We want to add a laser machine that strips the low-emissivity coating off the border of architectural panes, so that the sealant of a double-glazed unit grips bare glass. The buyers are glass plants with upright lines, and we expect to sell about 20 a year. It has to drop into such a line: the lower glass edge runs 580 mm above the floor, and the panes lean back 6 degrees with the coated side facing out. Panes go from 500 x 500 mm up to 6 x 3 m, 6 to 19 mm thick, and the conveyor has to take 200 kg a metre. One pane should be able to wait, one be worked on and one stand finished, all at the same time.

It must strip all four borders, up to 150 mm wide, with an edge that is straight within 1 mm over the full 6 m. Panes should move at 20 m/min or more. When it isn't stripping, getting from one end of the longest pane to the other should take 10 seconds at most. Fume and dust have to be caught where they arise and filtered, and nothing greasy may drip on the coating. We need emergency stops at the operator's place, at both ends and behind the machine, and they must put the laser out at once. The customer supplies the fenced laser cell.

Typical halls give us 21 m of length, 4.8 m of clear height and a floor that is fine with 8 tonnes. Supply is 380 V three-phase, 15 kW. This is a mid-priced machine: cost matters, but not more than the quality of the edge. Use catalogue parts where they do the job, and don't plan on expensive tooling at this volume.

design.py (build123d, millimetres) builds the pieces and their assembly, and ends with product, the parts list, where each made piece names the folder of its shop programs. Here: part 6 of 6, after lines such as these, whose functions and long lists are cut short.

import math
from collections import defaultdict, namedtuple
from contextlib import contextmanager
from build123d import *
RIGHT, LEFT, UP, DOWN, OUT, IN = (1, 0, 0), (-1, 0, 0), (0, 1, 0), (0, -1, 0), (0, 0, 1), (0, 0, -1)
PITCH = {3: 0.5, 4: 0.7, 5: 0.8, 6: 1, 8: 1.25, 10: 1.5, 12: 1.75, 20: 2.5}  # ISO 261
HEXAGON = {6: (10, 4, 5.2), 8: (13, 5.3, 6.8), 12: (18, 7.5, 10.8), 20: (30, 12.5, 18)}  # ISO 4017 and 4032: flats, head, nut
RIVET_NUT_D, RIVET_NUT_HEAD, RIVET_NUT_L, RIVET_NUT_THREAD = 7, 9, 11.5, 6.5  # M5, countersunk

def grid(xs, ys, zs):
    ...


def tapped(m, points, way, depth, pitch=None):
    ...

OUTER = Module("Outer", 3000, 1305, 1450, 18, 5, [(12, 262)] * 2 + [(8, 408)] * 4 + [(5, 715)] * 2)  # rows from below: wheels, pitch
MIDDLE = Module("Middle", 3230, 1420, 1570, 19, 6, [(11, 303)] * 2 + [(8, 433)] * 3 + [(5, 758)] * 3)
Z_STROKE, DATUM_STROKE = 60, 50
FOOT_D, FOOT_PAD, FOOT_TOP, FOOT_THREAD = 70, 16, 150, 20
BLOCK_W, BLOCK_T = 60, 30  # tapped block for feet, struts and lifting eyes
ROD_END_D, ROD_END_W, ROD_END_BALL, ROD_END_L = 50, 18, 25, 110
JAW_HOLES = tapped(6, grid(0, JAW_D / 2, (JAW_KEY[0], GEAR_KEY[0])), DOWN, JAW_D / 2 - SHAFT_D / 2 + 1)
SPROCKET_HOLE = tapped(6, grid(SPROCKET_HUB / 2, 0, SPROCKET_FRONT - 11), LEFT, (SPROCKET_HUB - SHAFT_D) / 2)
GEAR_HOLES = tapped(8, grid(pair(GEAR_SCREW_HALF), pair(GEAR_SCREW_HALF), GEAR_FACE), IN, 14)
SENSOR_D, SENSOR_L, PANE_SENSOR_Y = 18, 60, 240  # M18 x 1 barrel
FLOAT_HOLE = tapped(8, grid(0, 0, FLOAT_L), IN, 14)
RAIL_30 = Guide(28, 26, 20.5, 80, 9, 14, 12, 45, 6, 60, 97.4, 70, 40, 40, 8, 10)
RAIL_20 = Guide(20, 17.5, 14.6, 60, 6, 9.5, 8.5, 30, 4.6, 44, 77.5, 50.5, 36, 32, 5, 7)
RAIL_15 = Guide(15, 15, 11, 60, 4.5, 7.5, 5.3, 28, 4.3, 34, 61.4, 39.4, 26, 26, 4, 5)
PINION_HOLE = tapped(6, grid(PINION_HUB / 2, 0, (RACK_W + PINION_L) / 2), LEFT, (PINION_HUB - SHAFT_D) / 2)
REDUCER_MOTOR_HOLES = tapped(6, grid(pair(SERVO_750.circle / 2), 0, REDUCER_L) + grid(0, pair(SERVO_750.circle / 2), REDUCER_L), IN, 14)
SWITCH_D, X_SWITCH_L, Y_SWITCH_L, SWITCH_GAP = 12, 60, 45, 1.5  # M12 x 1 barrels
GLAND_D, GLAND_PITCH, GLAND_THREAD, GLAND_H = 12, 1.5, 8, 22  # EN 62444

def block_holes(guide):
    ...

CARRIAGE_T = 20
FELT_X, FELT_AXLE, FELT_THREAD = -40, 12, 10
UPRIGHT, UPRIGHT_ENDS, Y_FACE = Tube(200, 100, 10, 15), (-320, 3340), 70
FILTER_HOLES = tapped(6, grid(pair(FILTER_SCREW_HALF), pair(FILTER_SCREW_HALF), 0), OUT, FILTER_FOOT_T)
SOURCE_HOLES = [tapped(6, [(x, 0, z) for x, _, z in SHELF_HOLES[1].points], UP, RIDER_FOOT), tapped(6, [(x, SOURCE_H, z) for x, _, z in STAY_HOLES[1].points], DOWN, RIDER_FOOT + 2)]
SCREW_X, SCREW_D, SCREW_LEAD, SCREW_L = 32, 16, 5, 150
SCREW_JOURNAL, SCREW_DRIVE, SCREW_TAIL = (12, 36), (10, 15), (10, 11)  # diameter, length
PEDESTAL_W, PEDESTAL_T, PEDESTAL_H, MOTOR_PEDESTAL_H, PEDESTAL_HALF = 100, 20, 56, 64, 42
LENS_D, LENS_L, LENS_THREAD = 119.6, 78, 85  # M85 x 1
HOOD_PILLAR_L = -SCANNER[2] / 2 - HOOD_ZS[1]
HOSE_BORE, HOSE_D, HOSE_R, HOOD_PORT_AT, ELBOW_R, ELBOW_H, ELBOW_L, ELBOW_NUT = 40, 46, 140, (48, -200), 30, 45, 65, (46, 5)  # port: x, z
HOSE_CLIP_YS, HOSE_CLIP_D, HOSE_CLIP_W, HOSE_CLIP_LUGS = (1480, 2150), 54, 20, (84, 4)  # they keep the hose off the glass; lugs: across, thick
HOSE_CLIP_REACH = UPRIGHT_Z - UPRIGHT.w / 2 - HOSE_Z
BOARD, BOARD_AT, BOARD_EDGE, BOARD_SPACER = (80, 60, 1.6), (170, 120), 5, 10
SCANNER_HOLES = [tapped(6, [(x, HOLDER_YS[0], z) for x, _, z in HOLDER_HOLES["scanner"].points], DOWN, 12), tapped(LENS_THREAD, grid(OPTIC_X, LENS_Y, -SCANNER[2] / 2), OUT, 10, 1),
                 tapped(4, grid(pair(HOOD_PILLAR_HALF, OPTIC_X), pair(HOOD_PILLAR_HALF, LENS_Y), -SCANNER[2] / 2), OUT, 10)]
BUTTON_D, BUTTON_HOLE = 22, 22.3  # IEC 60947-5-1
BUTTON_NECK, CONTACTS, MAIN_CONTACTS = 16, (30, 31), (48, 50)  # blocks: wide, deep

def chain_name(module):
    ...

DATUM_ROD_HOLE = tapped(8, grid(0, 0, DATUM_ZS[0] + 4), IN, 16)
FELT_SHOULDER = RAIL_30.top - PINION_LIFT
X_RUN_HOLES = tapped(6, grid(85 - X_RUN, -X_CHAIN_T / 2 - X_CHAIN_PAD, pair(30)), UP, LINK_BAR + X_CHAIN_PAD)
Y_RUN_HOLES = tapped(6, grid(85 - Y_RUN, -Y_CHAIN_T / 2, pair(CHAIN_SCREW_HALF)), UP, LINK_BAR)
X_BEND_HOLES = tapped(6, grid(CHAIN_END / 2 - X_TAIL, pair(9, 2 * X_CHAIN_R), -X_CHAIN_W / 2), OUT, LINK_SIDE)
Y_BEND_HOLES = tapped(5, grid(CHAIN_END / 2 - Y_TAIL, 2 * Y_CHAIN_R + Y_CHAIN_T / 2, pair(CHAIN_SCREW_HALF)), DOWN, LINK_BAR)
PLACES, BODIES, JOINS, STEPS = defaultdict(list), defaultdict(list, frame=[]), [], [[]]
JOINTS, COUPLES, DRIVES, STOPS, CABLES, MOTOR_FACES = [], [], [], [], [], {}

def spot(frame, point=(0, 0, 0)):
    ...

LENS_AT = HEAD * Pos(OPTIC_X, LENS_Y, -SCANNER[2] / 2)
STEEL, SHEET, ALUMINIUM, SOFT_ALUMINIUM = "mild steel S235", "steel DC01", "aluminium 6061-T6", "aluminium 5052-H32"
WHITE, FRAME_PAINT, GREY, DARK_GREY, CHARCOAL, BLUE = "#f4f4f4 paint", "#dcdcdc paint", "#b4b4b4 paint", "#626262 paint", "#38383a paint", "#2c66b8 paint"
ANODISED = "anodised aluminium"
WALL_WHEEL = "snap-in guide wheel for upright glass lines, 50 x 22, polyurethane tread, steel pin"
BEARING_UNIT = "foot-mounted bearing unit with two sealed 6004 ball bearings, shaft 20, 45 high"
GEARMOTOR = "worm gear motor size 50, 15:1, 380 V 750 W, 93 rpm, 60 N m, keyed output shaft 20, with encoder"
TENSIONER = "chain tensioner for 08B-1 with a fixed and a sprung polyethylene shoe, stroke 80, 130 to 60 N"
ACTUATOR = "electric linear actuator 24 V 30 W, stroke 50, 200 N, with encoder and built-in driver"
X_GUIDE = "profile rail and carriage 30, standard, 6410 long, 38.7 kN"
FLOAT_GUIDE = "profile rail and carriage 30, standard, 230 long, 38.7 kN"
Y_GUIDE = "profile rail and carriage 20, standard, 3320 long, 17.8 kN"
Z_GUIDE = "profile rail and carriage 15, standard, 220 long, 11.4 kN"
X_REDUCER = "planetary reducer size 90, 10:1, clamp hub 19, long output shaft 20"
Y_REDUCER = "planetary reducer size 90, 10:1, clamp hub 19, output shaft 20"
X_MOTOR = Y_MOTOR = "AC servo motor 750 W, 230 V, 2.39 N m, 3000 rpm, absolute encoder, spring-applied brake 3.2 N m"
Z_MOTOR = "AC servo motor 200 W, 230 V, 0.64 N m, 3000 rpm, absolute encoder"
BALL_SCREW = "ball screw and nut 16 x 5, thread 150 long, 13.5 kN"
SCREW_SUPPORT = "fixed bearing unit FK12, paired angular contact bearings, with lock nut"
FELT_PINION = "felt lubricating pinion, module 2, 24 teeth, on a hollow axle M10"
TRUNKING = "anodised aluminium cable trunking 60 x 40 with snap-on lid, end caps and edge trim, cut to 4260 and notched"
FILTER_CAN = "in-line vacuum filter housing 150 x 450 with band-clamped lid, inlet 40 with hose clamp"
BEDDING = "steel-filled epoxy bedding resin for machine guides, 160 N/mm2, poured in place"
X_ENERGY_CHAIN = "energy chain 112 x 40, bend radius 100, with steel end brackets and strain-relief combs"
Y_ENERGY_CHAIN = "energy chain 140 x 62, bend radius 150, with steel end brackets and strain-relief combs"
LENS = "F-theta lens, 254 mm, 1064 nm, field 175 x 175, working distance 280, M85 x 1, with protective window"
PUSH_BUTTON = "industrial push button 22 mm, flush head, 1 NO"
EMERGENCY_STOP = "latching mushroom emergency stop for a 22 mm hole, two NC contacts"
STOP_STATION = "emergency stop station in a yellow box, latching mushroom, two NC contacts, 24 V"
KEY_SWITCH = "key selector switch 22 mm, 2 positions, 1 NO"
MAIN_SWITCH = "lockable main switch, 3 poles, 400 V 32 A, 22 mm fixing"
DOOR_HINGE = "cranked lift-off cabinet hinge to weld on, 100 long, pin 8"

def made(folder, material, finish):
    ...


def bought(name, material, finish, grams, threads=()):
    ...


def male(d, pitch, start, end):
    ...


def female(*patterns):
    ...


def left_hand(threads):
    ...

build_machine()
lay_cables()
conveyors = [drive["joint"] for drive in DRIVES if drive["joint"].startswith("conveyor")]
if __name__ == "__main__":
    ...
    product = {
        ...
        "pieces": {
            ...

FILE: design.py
            "Chain trough": made("chain_trough", SHEET, DARK_GREY),
            "Trough hanger": made("trough_hanger", STEEL, DARK_GREY),
            "Shelf": made("shelf", STEEL, FRAME_PAINT),
            "Filter shelf": made("filter_shelf", STEEL, FRAME_PAINT),
            "Shelf gusset": made("shelf_gusset", STEEL, FRAME_PAINT),
            "Rider stay": made("rider_stay", STEEL, FRAME_PAINT),
            "Tow bracket": made("tow_bracket", STEEL, DARK_GREY),
            "Slide plate": made("slide_plate", ALUMINIUM, ANODISED),
            "Chain bar": made("chain_bar", ALUMINIUM, ANODISED),
            "Rail riser": made("rail_riser", ALUMINIUM, ANODISED),
            "Nut housing": made("nut_housing", ALUMINIUM, ANODISED),
            "Focus plate": made("focus_plate", ALUMINIUM, ANODISED),
            "Sensor plate": made("sensor_plate", SOFT_ALUMINIUM, "black anodised aluminium"),
            "Tail pedestal": made("tail_pedestal", ALUMINIUM, ANODISED),
            "Fixed pedestal": made("fixed_pedestal", ALUMINIUM, ANODISED),
            "Motor pedestal": made("motor_pedestal", ALUMINIUM, ANODISED),
            "Output head holder": made("output_head_holder", ALUMINIUM, "black anodised aluminium"),
            "Fume hood": made("fume_hood", SOFT_ALUMINIUM, "black anodised aluminium"),
            "Lower hood half": made("lower_hood_half", SOFT_ALUMINIUM, "black anodised aluminium"),
            "Hood plate": made("hood_plate", ALUMINIUM, "black anodised aluminium"),
            "Head cover": made("head_cover", SOFT_ALUMINIUM, WHITE),
            "Head cover lid": made("head_cover_lid", SOFT_ALUMINIUM, WHITE),
            "Head cover cheek": made("head_cover_cheek", SOFT_ALUMINIUM, WHITE),
            "Console plinth": made("console_plinth", STEEL, WHITE),
            "Console column": made("console_column", SHEET, WHITE),
            "Console back": made("console_back", SHEET, WHITE),
            "Console top": made("console_top", STEEL, WHITE),
            "Console rim": made("console_rim", SHEET, BLUE),
            "Console rear plate": made("console_rear_plate", STEEL, BLUE),
            "Console frame": made("console_frame", STEEL, BLUE),
            "Console face": made("console_face", STEEL, "#454c58 paint"),
            "Console low door": made("console_low_door", SHEET, CHARCOAL),
            "Console high door": made("console_high_door", SHEET, CHARCOAL),
            "Cabinet shell": made("cabinet_shell", SHEET, FRAME_PAINT),
            "Cabinet roof": made("cabinet_roof", SHEET, FRAME_PAINT),
            "Cabinet floor": made("cabinet_floor", SHEET, FRAME_PAINT),
            "Cabinet door": made("cabinet_door", SHEET, FRAME_PAINT),
            "Mounting panel": made("mounting_panel", STEEL, "zinc steel"),
            "Head board": made("head_board", "FR4", "green plastic"),
            "Levelling foot": bought("fixed levelling foot M20 x 120, steel base 70, 2000 kg", "steel", "zinc steel", 720, male(FOOT_THREAD, PITCH[20], 2 * FOOT_PAD, FOOT_TOP)),
            "Lifting eye": bought("eye bolt DIN580 M20, 1200 kg, steel C15E, zinc-plated", "forged steel C15E", "zinc steel", 419, male(20, PITCH[20], -BLOCK_T, 0)),
            "Rod end": bought("swing eye bolt M20 x 110, bore 20, grade 8.8", "steel", "zinc steel", 400, male(20, PITCH[20], 0.6 * ROD_END_D, ROD_END_L)),
            "Left-hand rod end": bought("swing eye bolt M20 x 110 with left-hand thread, bore 20, grade 8.8", "steel", "zinc steel", 400, left_hand(male(20, PITCH[20], 0.6 * ROD_END_D, ROD_END_L))),
            "Left-hand nut": bought("hexagon nut with left-hand thread M20, grade 8", "steel", "zinc steel", 64, left_hand(female(tapped(20, grid(0, 0, 0), OUT, HEXAGON[20][2])))),
            "Wheel housing": bought(WALL_WHEEL, "PA6", "#c8344a plastic", 22),
            "Wall wheel": bought(WALL_WHEEL, "PA6", "#9c1f30 plastic", 55),
            "Bearing unit housing": bought(BEARING_UNIT, "cast iron", "#55524e paint", 1150),
            "Bearing unit rings": bought(BEARING_UNIT, "bearing steel", "bright steel", 140),
            "Sprocket": bought("simplex chain wheel ISO 606 08B with 15 teeth and keyed hub for a shaft of 20", "steel C45", "steel", 341, female(SPROCKET_HOLE)),
            "Short key": bought("round-ended shaft key 6 x 6, 20 long", "steel C45", "bright steel", 5),
            "Outer chain": bought(chain_name(OUTER), "steel", "grey steel", 4090),
            "Middle chain": bought(chain_name(MIDDLE), "steel", "grey steel", 4400),
            "Outer chain guide": bought("PE-UHMW slide rail for 08B-1 in a steel C profile, 20 x 9, cut to 2520", "HDPE", "green plastic", 1400),
            "Middle chain guide": bought("PE-UHMW slide rail for 08B-1 in a steel C profile, 20 x 9, cut to 2743", "HDPE", "green plastic", 1520),

            "Chain tensioner": bought(TENSIONER, "PA6-GF30", "black plastic", 520),
            "Tensioner shoe": bought(TENSIONER, "HDPE", "green plastic", 60),
            "Gearmotor": bought(GEARMOTOR, "aluminium", "#b9bec4 paint", 14000, female(GEAR_HOLES)),
            "Gearmotor shaft": bought(GEARMOTOR, "steel", "bright steel", 450),
            "Jaw coupling": bought("jaw coupling size 24, 55 x 78, keyed bores 20, spider 98 Shore A, 60 N m, 120 N m peak", "aluminium", "anodised aluminium", 400, female(JAW_HOLES)),
            "Datum actuator": bought(ACTUATOR, "aluminium", "anodised aluminium", 950),
            "Datum rod": bought(ACTUATOR, "stainless steel", "bright steel", 180, female(DATUM_ROD_HOLE)),
            "Floating joint": bought("floating joint M8 for a piston rod, 0.75 off centre and 5 degrees, 1100 N", "steel", "zinc steel", 80, male(8, PITCH[8], -12, 0) + female(FLOAT_HOLE)),
            "Pane sensor": bought("photoelectric sensor for clear glass, M18 x 1, 24 V 25 mA, PNP", "PBT", "light grey plastic", 30, male(SENSOR_D, 1, -SENSOR_L, 0)),
            "Stop station box": bought(STOP_STATION, "PC", "yellow plastic", 170),
            "Stop station head": bought(STOP_STATION, "PA6", "red plastic", 10),
            "Sensor nut": bought("panel nut M18 x 1", "brass", "nickel", 6, female(tapped(SENSOR_D, grid(0, 0, 0), OUT, 4, 1))),
            "X limit switch": bought("inductive limit switch M12 x 1, 6 mm range on all metals, 24 V 10 mA, PNP, NC", "brass", "nickel", 32, male(SWITCH_D, 1, -X_SWITCH_L, 0)),
            "Y limit switch": bought("inductive limit switch M12 x 1, 6 mm range on all metals, 24 V 10 mA, PNP, NO", "brass", "nickel", 25, male(SWITCH_D, 1, -Y_SWITCH_L, 0)),
            "Switch nut": bought("sensor lock nut M12 x 1, 17 across, 4 high", "brass", "nickel", 4, female(tapped(SWITCH_D, grid(0, 0, 0), OUT, 4, 1))),
            "Cable gland": bought("dome gland M12 x 1.5 with strain relief, for cables of 3 to 6.5", "PA6", "grey plastic", 4, male(GLAND_D, GLAND_PITCH, -GLAND_THREAD, 0)),
            "Rivet nut": bought("countersunk rivet nut M5, knurled, grip 1.5 to 4, steel", "steel", "zinc steel", 1.7, female(tapped(5, grid(0, 0, -RIVET_NUT_L), OUT, RIVET_NUT_THREAD))),
            "Buffer": bought("polyurethane stop buffer 30 x 30, 90 Shore A, with stud M8", "TPU", "black rubber", 35, male(8, PITCH[8], -10, 0)),
            "Small buffer": bought("rubber stop buffer 15 x 30 with stud M4", "rubber NR", "black rubber", 8, male(4, PITCH[4], -8, 0)),
            "X rail": bought(X_GUIDE, "bearing steel", "ground steel", 28600),
            "X guide block": bought(X_GUIDE, "bearing steel", "ground steel", 880, female(block_holes(RAIL_30))),
            "Float rail": bought(FLOAT_GUIDE, "bearing steel", "ground steel", 1030),
            "Float block": bought(FLOAT_GUIDE, "bearing steel", "ground steel", 880, female(block_holes(RAIL_30))),
            "Y rail": bought(Y_GUIDE, "bearing steel", "ground steel", 7340),
            "Y guide block": bought(Y_GUIDE, "bearing steel", "ground steel", 300, female(block_holes(RAIL_20))),
            "Z rail": bought(Z_GUIDE, "bearing steel", "ground steel", 320),
            "Z guide block": bought(Z_GUIDE, "bearing steel", "ground steel", 180, female(block_holes(RAIL_15))),
            "X rack": bought("hardened rack, module 2, 24 x 24, 6283 long in butted lengths", "steel C45", "blackened steel", 25400),
            "Y rack": bought("hardened rack, module 2, 24 x 24, 3142 long in butted lengths", "steel C45", "blackened steel", 12700),
            "Rack oiler": bought("gas-driven single-point lubricator, 60 ml of tacky gear grease a year, with stud M8", "PA6", "dark grey plastic", 110, male(8, PITCH[8], -10, 0)),
            "Felt pinion": bought(FELT_PINION, "felt", "grey plastic", 14),
            "Felt pinion axle": bought(FELT_PINION, "steel", "zinc steel", 70, male(FELT_THREAD, PITCH[FELT_THREAD], FELT_SHOULDER, FELT_SHOULDER + CARRIAGE_T)),
            "Pinion": bought("hardened pinion with hub, module 2, 24 teeth, bore 20, keyway 6", "case-hardening steel 16MnCr5", "steel", 345, female(PINION_HOLE)),
            "X reducer case": bought(X_REDUCER, "steel", "grey steel", 1500, female(REDUCER_MOTOR_HOLES)),
            "X reducer output": bought(X_REDUCER, "steel", "bright steel", 600),
            "X reducer input": bought(X_REDUCER, "steel", "bright steel", 280),
            "X servomotor": bought(X_MOTOR, "aluminium", "#3c3c3e paint", 2000),
            "X servomotor rotor": bought(X_MOTOR, "steel", "bright steel", 900),
            "Y reducer case": bought(Y_REDUCER, "steel", "grey steel", 1500, female(REDUCER_MOTOR_HOLES)),
            "Y reducer output": bought(Y_REDUCER, "steel", "bright steel", 600),
            "Y reducer input": bought(Y_REDUCER, "steel", "bright steel", 280),
            "Y servomotor": bought(Y_MOTOR, "aluminium", "#3c3c3e paint", 2600),
            "Y servomotor rotor": bought(Y_MOTOR, "steel", "bright steel", 900),
            "Z servomotor": bought(Z_MOTOR, "aluminium", "#3c3c3e paint", 700),
            "Z servomotor rotor": bought(Z_MOTOR, "steel", "bright steel", 330),
            "Ball screw": bought(BALL_SCREW, "bearing steel", "bright steel", 280, male(SCREW_JOURNAL[0], 1, SCREW_L / 2 + 22, SCREW_L / 2 + SCREW_JOURNAL[1])),
            "Ball nut": bought(BALL_SCREW, "bearing steel", "grey steel", 220),
            "Screw support": bought(SCREW_SUPPORT, "steel", "blackened steel", 200),
            "Screw support rings": bought(SCREW_SUPPORT, "bearing steel", "bright steel", 60, female(tapped(SCREW_JOURNAL[0], grid(0, 0, SCREW_JOURNAL[1] - PEDESTAL_T / 2), IN, 14, 1))),
            "Tail bearing inner ring": {"bought": "BEARING 6000"},
            "Tail bearing outer ring": {"bought": "BEARING 6000"},
            "Coupling": bought("bellows coupling with clamp hubs, 32 x 36, bores 10 and 14, 4 N m", "aluminium", "anodised aluminium", 60),
            "X energy chain": bought(X_ENERGY_CHAIN, "PA6-GF30", "#3a3a3a plastic", 5500, female(X_RUN_HOLES)),
            "X energy chain bend": bought(X_ENERGY_CHAIN, "PA6-GF30", "#3a3a3a plastic", 850, female(X_BEND_HOLES)),
            "Y energy chain": bought(Y_ENERGY_CHAIN, "PA6-GF30", "#484848 plastic", 6300, female(Y_RUN_HOLES)),
            "Y energy chain bend": bought(Y_ENERGY_CHAIN, "PA6-GF30", "#484848 plastic", 1300, female(Y_BEND_HOLES)),
            "Laser source": bought("pulsed fibre laser source 200 W, 1064 nm, air cooled, 48 V 17 A", "aluminium", "#d8d8d8 paint", 18000, female(*SOURCE_HOLES)),
            "Filter housing": bought(FILTER_CAN, "aluminium", ANODISED, 1750, female(FILTER_HOLES)),
            "Filter cartridge": bought("pleated HEPA filter cartridge H13, 130 x 400, 1.5 m2, 150 m3/h, with rim gasket", "PP", "white plastic", 700),
            "Filter lid": bought(FILTER_CAN, "aluminium", ANODISED, 260),
            "Blower": bought("brushless bypass blower, 145 across, with built-in driver, 120 m3/h at 5.5 kPa, 230 V 450 W", "aluminium", ANODISED, 2700),
            "Laser output head": bought("isolated collimator 45 mm, supplied on the fibre of the laser source", "aluminium", "black anodised aluminium", 650),
            "Clamp collar": bought("slit clamp collar, bore 45, 73 x 19, with its clamp screw and two mounting holes", "aluminium", "anodised aluminium", 130),
            "Scanner": bought("sealed two-mirror galvanometer head, 14 mm aperture, digital encoders, 24 V 3 A", "aluminium", "black anodised aluminium", 2400, female(*SCANNER_HOLES)),
            "Scan lens": bought(LENS, "aluminium", "black anodised aluminium", 1300, male(LENS_THREAD, 1, 0, 8)),
            "Lens window": bought(LENS, "glass", "clear", 60),
            "Distance sensor": bought("ultrasonic distance sensor M18 x 1, 20 to 150 mm, temperature compensated, repeats within 0.15 mm, 24 V 35 mA, output 0 to 10 V", "brass", "nickel", 45, male(SENSOR_D, 1, -SENSOR_L, 0)),
            "Edge sensor": bought("photoelectric edge sensor for clear glass, M18 x 1, 24 V 25 mA, PNP", "brass", "nickel", 45, male(SENSOR_D, 1, -SENSOR_L, 0)),
            "Hose tail": bought("bulkhead elbow M40 x 1.5 with a 40 mm hose tail and clamp", "PA6", "black plastic", 45, male(HOSE_BORE, 1.5, -10, 0)),
            "Hose tail nut": bought("lock nut M40 x 1.5, 46 across, 5 high", "brass", "nickel", 24, female(tapped(HOSE_BORE, grid(0, 0, 0), OUT, ELBOW_NUT[1], 1.5))),
            "Hose clip": bought("rubber-lined two-screw pipe clip for 44 to 48, with stud M8, 100 long", "steel", "zinc steel", 120, male(8, PITCH[8], -UPRIGHT.wall, HOSE_CLIP_REACH - HOSE_CLIP_D / 2)),
            "Board spacer": bought("brass board pillar M3, 10 high, with stud", "brass", "brass", 2, male(3, PITCH[3], -6, 0) + female(tapped(3, grid(0, 0, BOARD_SPACER), IN, 6))),
            "Hood pillar": bought("steel pillar M4, 20 high, with stud", "steel", "zinc steel", 6.5, male(4, PITCH[4], -8, 0) + female(tapped(4, grid(0, 0, HOOD_PILLAR_L), IN, 8))),
            "Diamond pin": bought("hardened diamond locating pin 5 x 16, shank m6, head 4.94", "steel", "grey steel", 2.2),
            "Console grommet": bought("rubber grommet with strain relief for a 25 mm hole, 3 mm wall", "rubber EPDM", "black rubber", 3),
            "Panel computer": bought("industrial panel computer, 13 inch touch screen, 24 V 60 W", "aluminium", "#b4b4b2 paint", 3200),
            "Push button body": bought(PUSH_BUTTON, "PA6", "black plastic", 12, male(BUTTON_D, 1.5, -BUTTON_NECK, 0)),
            "Push button head": bought(PUSH_BUTTON, "PA6", "#5c4a44 plastic", 10),
            "Push button contacts": bought(PUSH_BUTTON, "PA6 V0", "dark grey plastic", 25),
            "Emergency stop body": bought(EMERGENCY_STOP, "PA6", "black plastic", 12, male(BUTTON_D, 1.5, -BUTTON_NECK, 0)),
            "Emergency stop head": bought(EMERGENCY_STOP, "PA6", "red plastic", 10),
            "Emergency stop contacts": bought(EMERGENCY_STOP, "PA6 V0", "dark grey plastic", 25),
            "Key switch body": bought(KEY_SWITCH, "PA6", "black plastic", 12, male(BUTTON_D, 1.5, -BUTTON_NECK, 0)),
            "Key switch head": bought(KEY_SWITCH, "PA6", "black plastic", 10),
            "Key switch contacts": bought(KEY_SWITCH, "PA6 V0", "dark grey plastic", 25),
            "Main switch body": bought(MAIN_SWITCH, "PA6", "black plastic", 12, male(BUTTON_D, 1.5, -BUTTON_NECK, 0)),
            "Main switch head": bought(MAIN_SWITCH, "PA6", "red plastic", 10),
            "Main switch contacts": bought(MAIN_SWITCH, "PA6 V0", "dark grey plastic", 150),
            "Button nut": bought("panel nut M22 x 1.5", "PA6", "grey plastic", 4, female(tapped(BUTTON_D, grid(0, 0, 0), OUT, 6, 1.5))),
            "Status lamp": bought("LED status light bar, blue, 24 V 3 W", "PC", "#2258b8 plastic", 160),
            "Filter fan": bought("snap-in filter fan with finger guard, 24 V 4 W", "ABS", "#cfd2d4 plastic", 260),
            "Servo drive": bought("EtherCAT servo drive 750 W, 230 V, 5.5 A, 17 A peak, with safe torque off, brake output and built-in 50 W braking resistor", "PC-ABS V0", "dark grey plastic", 1100),
            "Laser supply": bought("power supply 230 V to 48 V, 1000 W", "aluminium", "anodised aluminium", 2200),
            "Inverter": bought("frequency inverter 0.75 kW, 380 V, 2.5 A, with encoder input and safe torque off", "PC-ABS V0", "grey plastic", 1000),
            "Breaker": bought("circuit breaker, 3 poles, C32, 400 V", "PA6 V0", "white plastic", 360),
            "Control breaker": bought("circuit breaker, 1 pole, C6, 230 V", "PA6 V0", "white plastic", 120),
            "Contactor": bought("contactor 15 kW, 400 V, coil 24 V, with mirror contact", "PA6 V0", "grey plastic", 420),
            "Safety relay": bought("two-channel safety relay, 24 V, monitored reset, 3 instant contacts and 3 delayed by 0.5 s", "PA6 V0", "yellow plastic", 330),
            "Control supply": bought("power supply 230 V to 24 V, 480 W, fused outputs", "PA6 V0", "grey plastic", 1000),
            "Motion controller": bought("EtherCAT motion controller with 32 inputs and outputs, scanner and laser ports, 24 V 15 W", "PA6 V0", "dark grey plastic", 700),
            "Terminal row": bought("row of terminal blocks with fuse and earth terminals, 500 V 32 A", "PA6 V0", "grey plastic", 900),
            "DIN rail": bought("top-hat rail EN 60715, 35 x 7.5, 640 long", "steel", "zinc steel", 210),
            "Cable entry": bought("cable entry strip with strain-relief grommets, 35 ways", "TPE", "black rubber", 300),
            "Outer cable tray": bought("galvanised cable tray 300 x 35, cut to 3000", "galvanised steel DX51D", "zinc steel", 8700),
            "Middle cable tray": bought("galvanised cable tray 300 x 35, cut to 3230", "galvanised steel DX51D", "zinc steel", 9350),
            "Cable duct": bought(TRUNKING, "aluminium 6063-T6", ANODISED, 2960),
            "Duct lid": bought(TRUNKING, "aluminium 6063-T6", ANODISED, 1450),
            "Top rail seat": bought(BEDDING, "resin", "#b4b4b4 plastic", 3700),
            "Low rail seat": bought(BEDDING, "resin", "#b4b4b4 plastic", 3650),
            "Y rail seat": bought(BEDDING, "resin", "#b4b4b4 plastic", 3300),
            "Carriage seat": bought(BEDDING, "resin", "#b4b4b4 plastic", 55),
            "Float rail seat": bought(BEDDING, "resin", "#b4b4b4 plastic", 75),
            "Foam tape": bought("double-sided acrylic foam tape 25 x 1", "foam", "grey plastic", 15),
            "Earth lug": bought("crimp ring lug M6 for 6 mm2", "copper", "tin", 2),
            "Earth lock washer": bought("serrated lock washer DIN 6798 for M6", "spring steel", "zinc steel", 0.4),
            "Earth stud": {"bought": "STUD M6x12", "finish": "zinc steel"},
            "Panel stud": {"bought": "STUD M8x30", "finish": "zinc steel"},
            "Hinge pin": bought(DOOR_HINGE, "steel", FRAME_PAINT, 160),
            "Hinge socket": bought(DOOR_HINGE, "steel", FRAME_PAINT, 60),
            "Washer M8": {"bought": "ISO7089 M8"},
            "Washer M10": {"bought": "ISO7089 M10"},
            "Dowel 5x16": {"bought": "ISO2338 5x16"},
            "Dowel 8x24": {"bought": "ISO2338 8x24"},
            "Mains plug": bought("five-pin plug IEC 60309, 400 V 32 A", "PA6", "red plastic", 290),
            "Panel spacer": bought("spacer sleeve 8.4 x 18 x 12, steel", "steel", "zinc steel", 19),
            "Lock nut M20": {"bought": "ISO7040 M20"},
            "Nut M6": {"bought": "ISO4032 M6"},
            "Nut M8": {"bought": "ISO4032 M8"},
            "Nut M12": {"bought": "ISO4032 M12"},
            "Nut M20": {"bought": "ISO4032 M20"},
            "Cap screw M3x6": {"bought": "ISO4762 M3x6"},
            "Cap screw M4x10": {"bought": "ISO4762 M4x10"},
            "Cap screw M4x12": {"bought": "ISO4762 M4x12"},
            "Cap screw M4x16": {"bought": "ISO4762 M4x16"},
            "Cap screw M4x18": {"bought": "ISO4762 M4x18"},
            "Cap screw M4x50": {"bought": "ISO4762 M4x50"},
            "Cap screw M5x16": {"bought": "ISO4762 M5x16"},
            "Cap screw M5x20": {"bought": "ISO4762 M5x20"},
            "Cap screw M5x25": {"bought": "ISO4762 M5x25"},
            "Cap screw M6x16": {"bought": "ISO4762 M6x16"},
            "Cap screw M6x20": {"bought": "ISO4762 M6x20"},
            "Cap screw M6x25": {"bought": "ISO4762 M6x25"},
            "Cap screw M6x30": {"bought": "ISO4762 M6x30"},
            "Cap screw M6x50": {"bought": "ISO4762 M6x50"},
            "Cap screw M8x16": {"bought": "ISO4762 M8x16"},
            "Cap screw M8x20": {"bought": "ISO4762 M8x20"},
            "Cap screw M8x25": {"bought": "ISO4762 M8x25"},
            "Cap screw M8x30": {"bought": "ISO4762 M8x30"},
            "Cap screw M8x60": {"bought": "ISO4762 M8x60"},
            "Cap screw M8x80": {"bought": "ISO4762 M8x80"},
            "Cap screw M10x20": {"bought": "ISO4762 M10x20"},
            "Cap screw M10x25": {"bought": "ISO4762 M10x25"},
            "Cap screw M10x30": {"bought": "ISO4762 M10x30"},
            "Cap screw M12x30": {"bought": "ISO4762 M12x30"},
            "Button screw M4x8": {"bought": "ISO7380 M4x8", "finish": "zinc steel"},
            "Button screw M4x10": {"bought": "ISO7380 M4x10", "finish": "zinc steel"},
            "Button screw M5x10": {"bought": "ISO7380 M5x10", "finish": "zinc steel"},
            "Button screw M5x12": {"bought": "ISO7380 M5x12", "finish": "zinc steel"},
            "Button screw M6x8": {"bought": "ISO7380 M6x8", "finish": "zinc steel"},
            "Button screw M6x10": {"bought": "ISO7380 M6x10", "finish": "zinc steel"},
            "Button screw M6x12": {"bought": "ISO7380 M6x12", "finish": "zinc steel"},
            "Set screw M6x6": {"bought": "ISO4026 M6x6"},
            "Set screw M6x10": {"bought": "ISO4026 M6x10"},
            "Bolt M12x40": {"bought": "ISO4017 M12x40", "finish": "zinc steel"},
            "Bolt M20x45": {"bought": "ISO4017 M20x45", "finish": "zinc steel"},
            "Bolt M20x150": {"bought": "ISO4017 M20x150", "finish": "zinc steel"},
        },
        "bodies": BODIES,
        "joins": JOINS,
        "tolerances": {"together": [["Splice flange", "Splice flange"], ["Low carriage", "Upright"], ["Focus plate", "Output head holder"],
                                    *(["Slide plate", f"{name} pedestal"] for name in ("Tail", "Fixed", "Motor"))]},
        "joints": JOINTS,
        "stops": STOPS,
        "couples": COUPLES,
        "drives": DRIVES,
        "tools": [{"on": "Scan lens-1", "at": list(spot(LENS_AT, (0, 0, 5 - LENS_L))), "payload_kg": 0}],  # the beam touches nothing
        # Rails: 380 V three-phase with N and PE, 32 A, from the site on 5 x 6 to the terminal row; the phases go on as three 6 mm2 cores through main switch, breaker and
        #   two contactors in series, back to a fused terminal for each drive, supply and the extractor; 48 V 20 A from the laser supply;
        #   24 V 20 A from the control supply, on its own C6 breaker ahead of the contactors; 2 x 1.5 from an output fused at 10 A to the motion controller and what that feeds.
        # Earth: the mains' PE core ends on the terminal row's earth block; from there to studs on panel, shell and door, through the cabinet's legs to the bases,
        #   and in each motor's cable; the console has 24 V only.
        # Gearmotors 1 to 6 (2 A) and their encoders: inverters 6 to 1, one 4 x 1.5 hybrid cable each, along the cable trays.
        # Both X motors (14 A peak), their brakes and encoders: servo drives 1 and 2, 4 x 1.5 hybrid cables through the X chain.
        # Y motor, brake and encoder: servo drive 3; Z motor (5 A peak) and encoder: servo drive 4; through X chain, duct and Y chain.
        # Laser source: 48 V 17 A on 2 x 6 (it loses 1.3 V); gate, power and alarms from the motion controller's laser port; two interlock pairs from the safety relay.
        # The extractor's blower: 230 V 2 A; its 120 m3/h through the 40 mm hose draw 0.8 m/s all round the hood's mouth. These four cables go through X chain and duct.
        # Scanner: 24 V 3 A and XY2-100; head board: 24 V 0.3 A, for distance sensor, edge sensor and Y limit switches; both from the motion controller.
        # Eight pane sensors, X limit switches, cabinet fan: 24 V from the motion controller's inputs and outputs.
        # Datum actuator: 24 V 1.3 A from an output group of the motion controller that is fed only through the safety relay's third delayed contact.
        # Console: one multicore for computer, fan, lamp, three buttons and key; the stop button and the reset button each have their own to the safety relay.
        # Stop, category 1: the console's button, four stations along the line and the site's laser fence lie in series in both channels, the last five by the terminal row.
        #   At once the relay opens the laser's interlock and has the controller brake all axes; 0.5 s later it takes the torque off all drives, cuts off the datum actuator and drops both contactors,
        #   whose mirror contacts it checks before a reset. The X and Y brakes close then, or when the mains fail: those of X alone stop the gantry in 60 mm.
        "cables": CABLES,  # the fume hose, the laser's fibre and the grease pipe are among them
        "order": STEPS[0],
        "show": [
            {"move": {"datum stop": DATUM_STROKE, **{name: 1080 for name in conveyors}}, "seconds": 1},
            {"move": {name: 1077 for name in conveyors}, "seconds": 0.2},
            {"move": {"datum stop": 0, "X": 200, "Z": -15}, "seconds": 0.5},
            {"move": {"Y": 2600}, "seconds": 1.3},
            {"move": {"X": -3000}, "seconds": 1.4},
            {"move": {"Y": 0}, "seconds": 1.3},
            {"move": {"X": 200}, "seconds": 1.4},
            {"move": {"Z": 20}, "seconds": 0.3},
            {"move": {"X": 0, "Z": 0, **{name: 2160 for name in conveyors}}, "seconds": 1},
        ],
        "carries": [{"on": [f"Roller tyre-{k}" for k, place in enumerate(PLACES["Roller tyre"], 1) if abs(place.position.X) < 3000], "newtons": 11800}],  # 200 kg a metre over 6 m
        "spec": {"grams": 6000000, "volts": 380, "watts": 15000},
    }
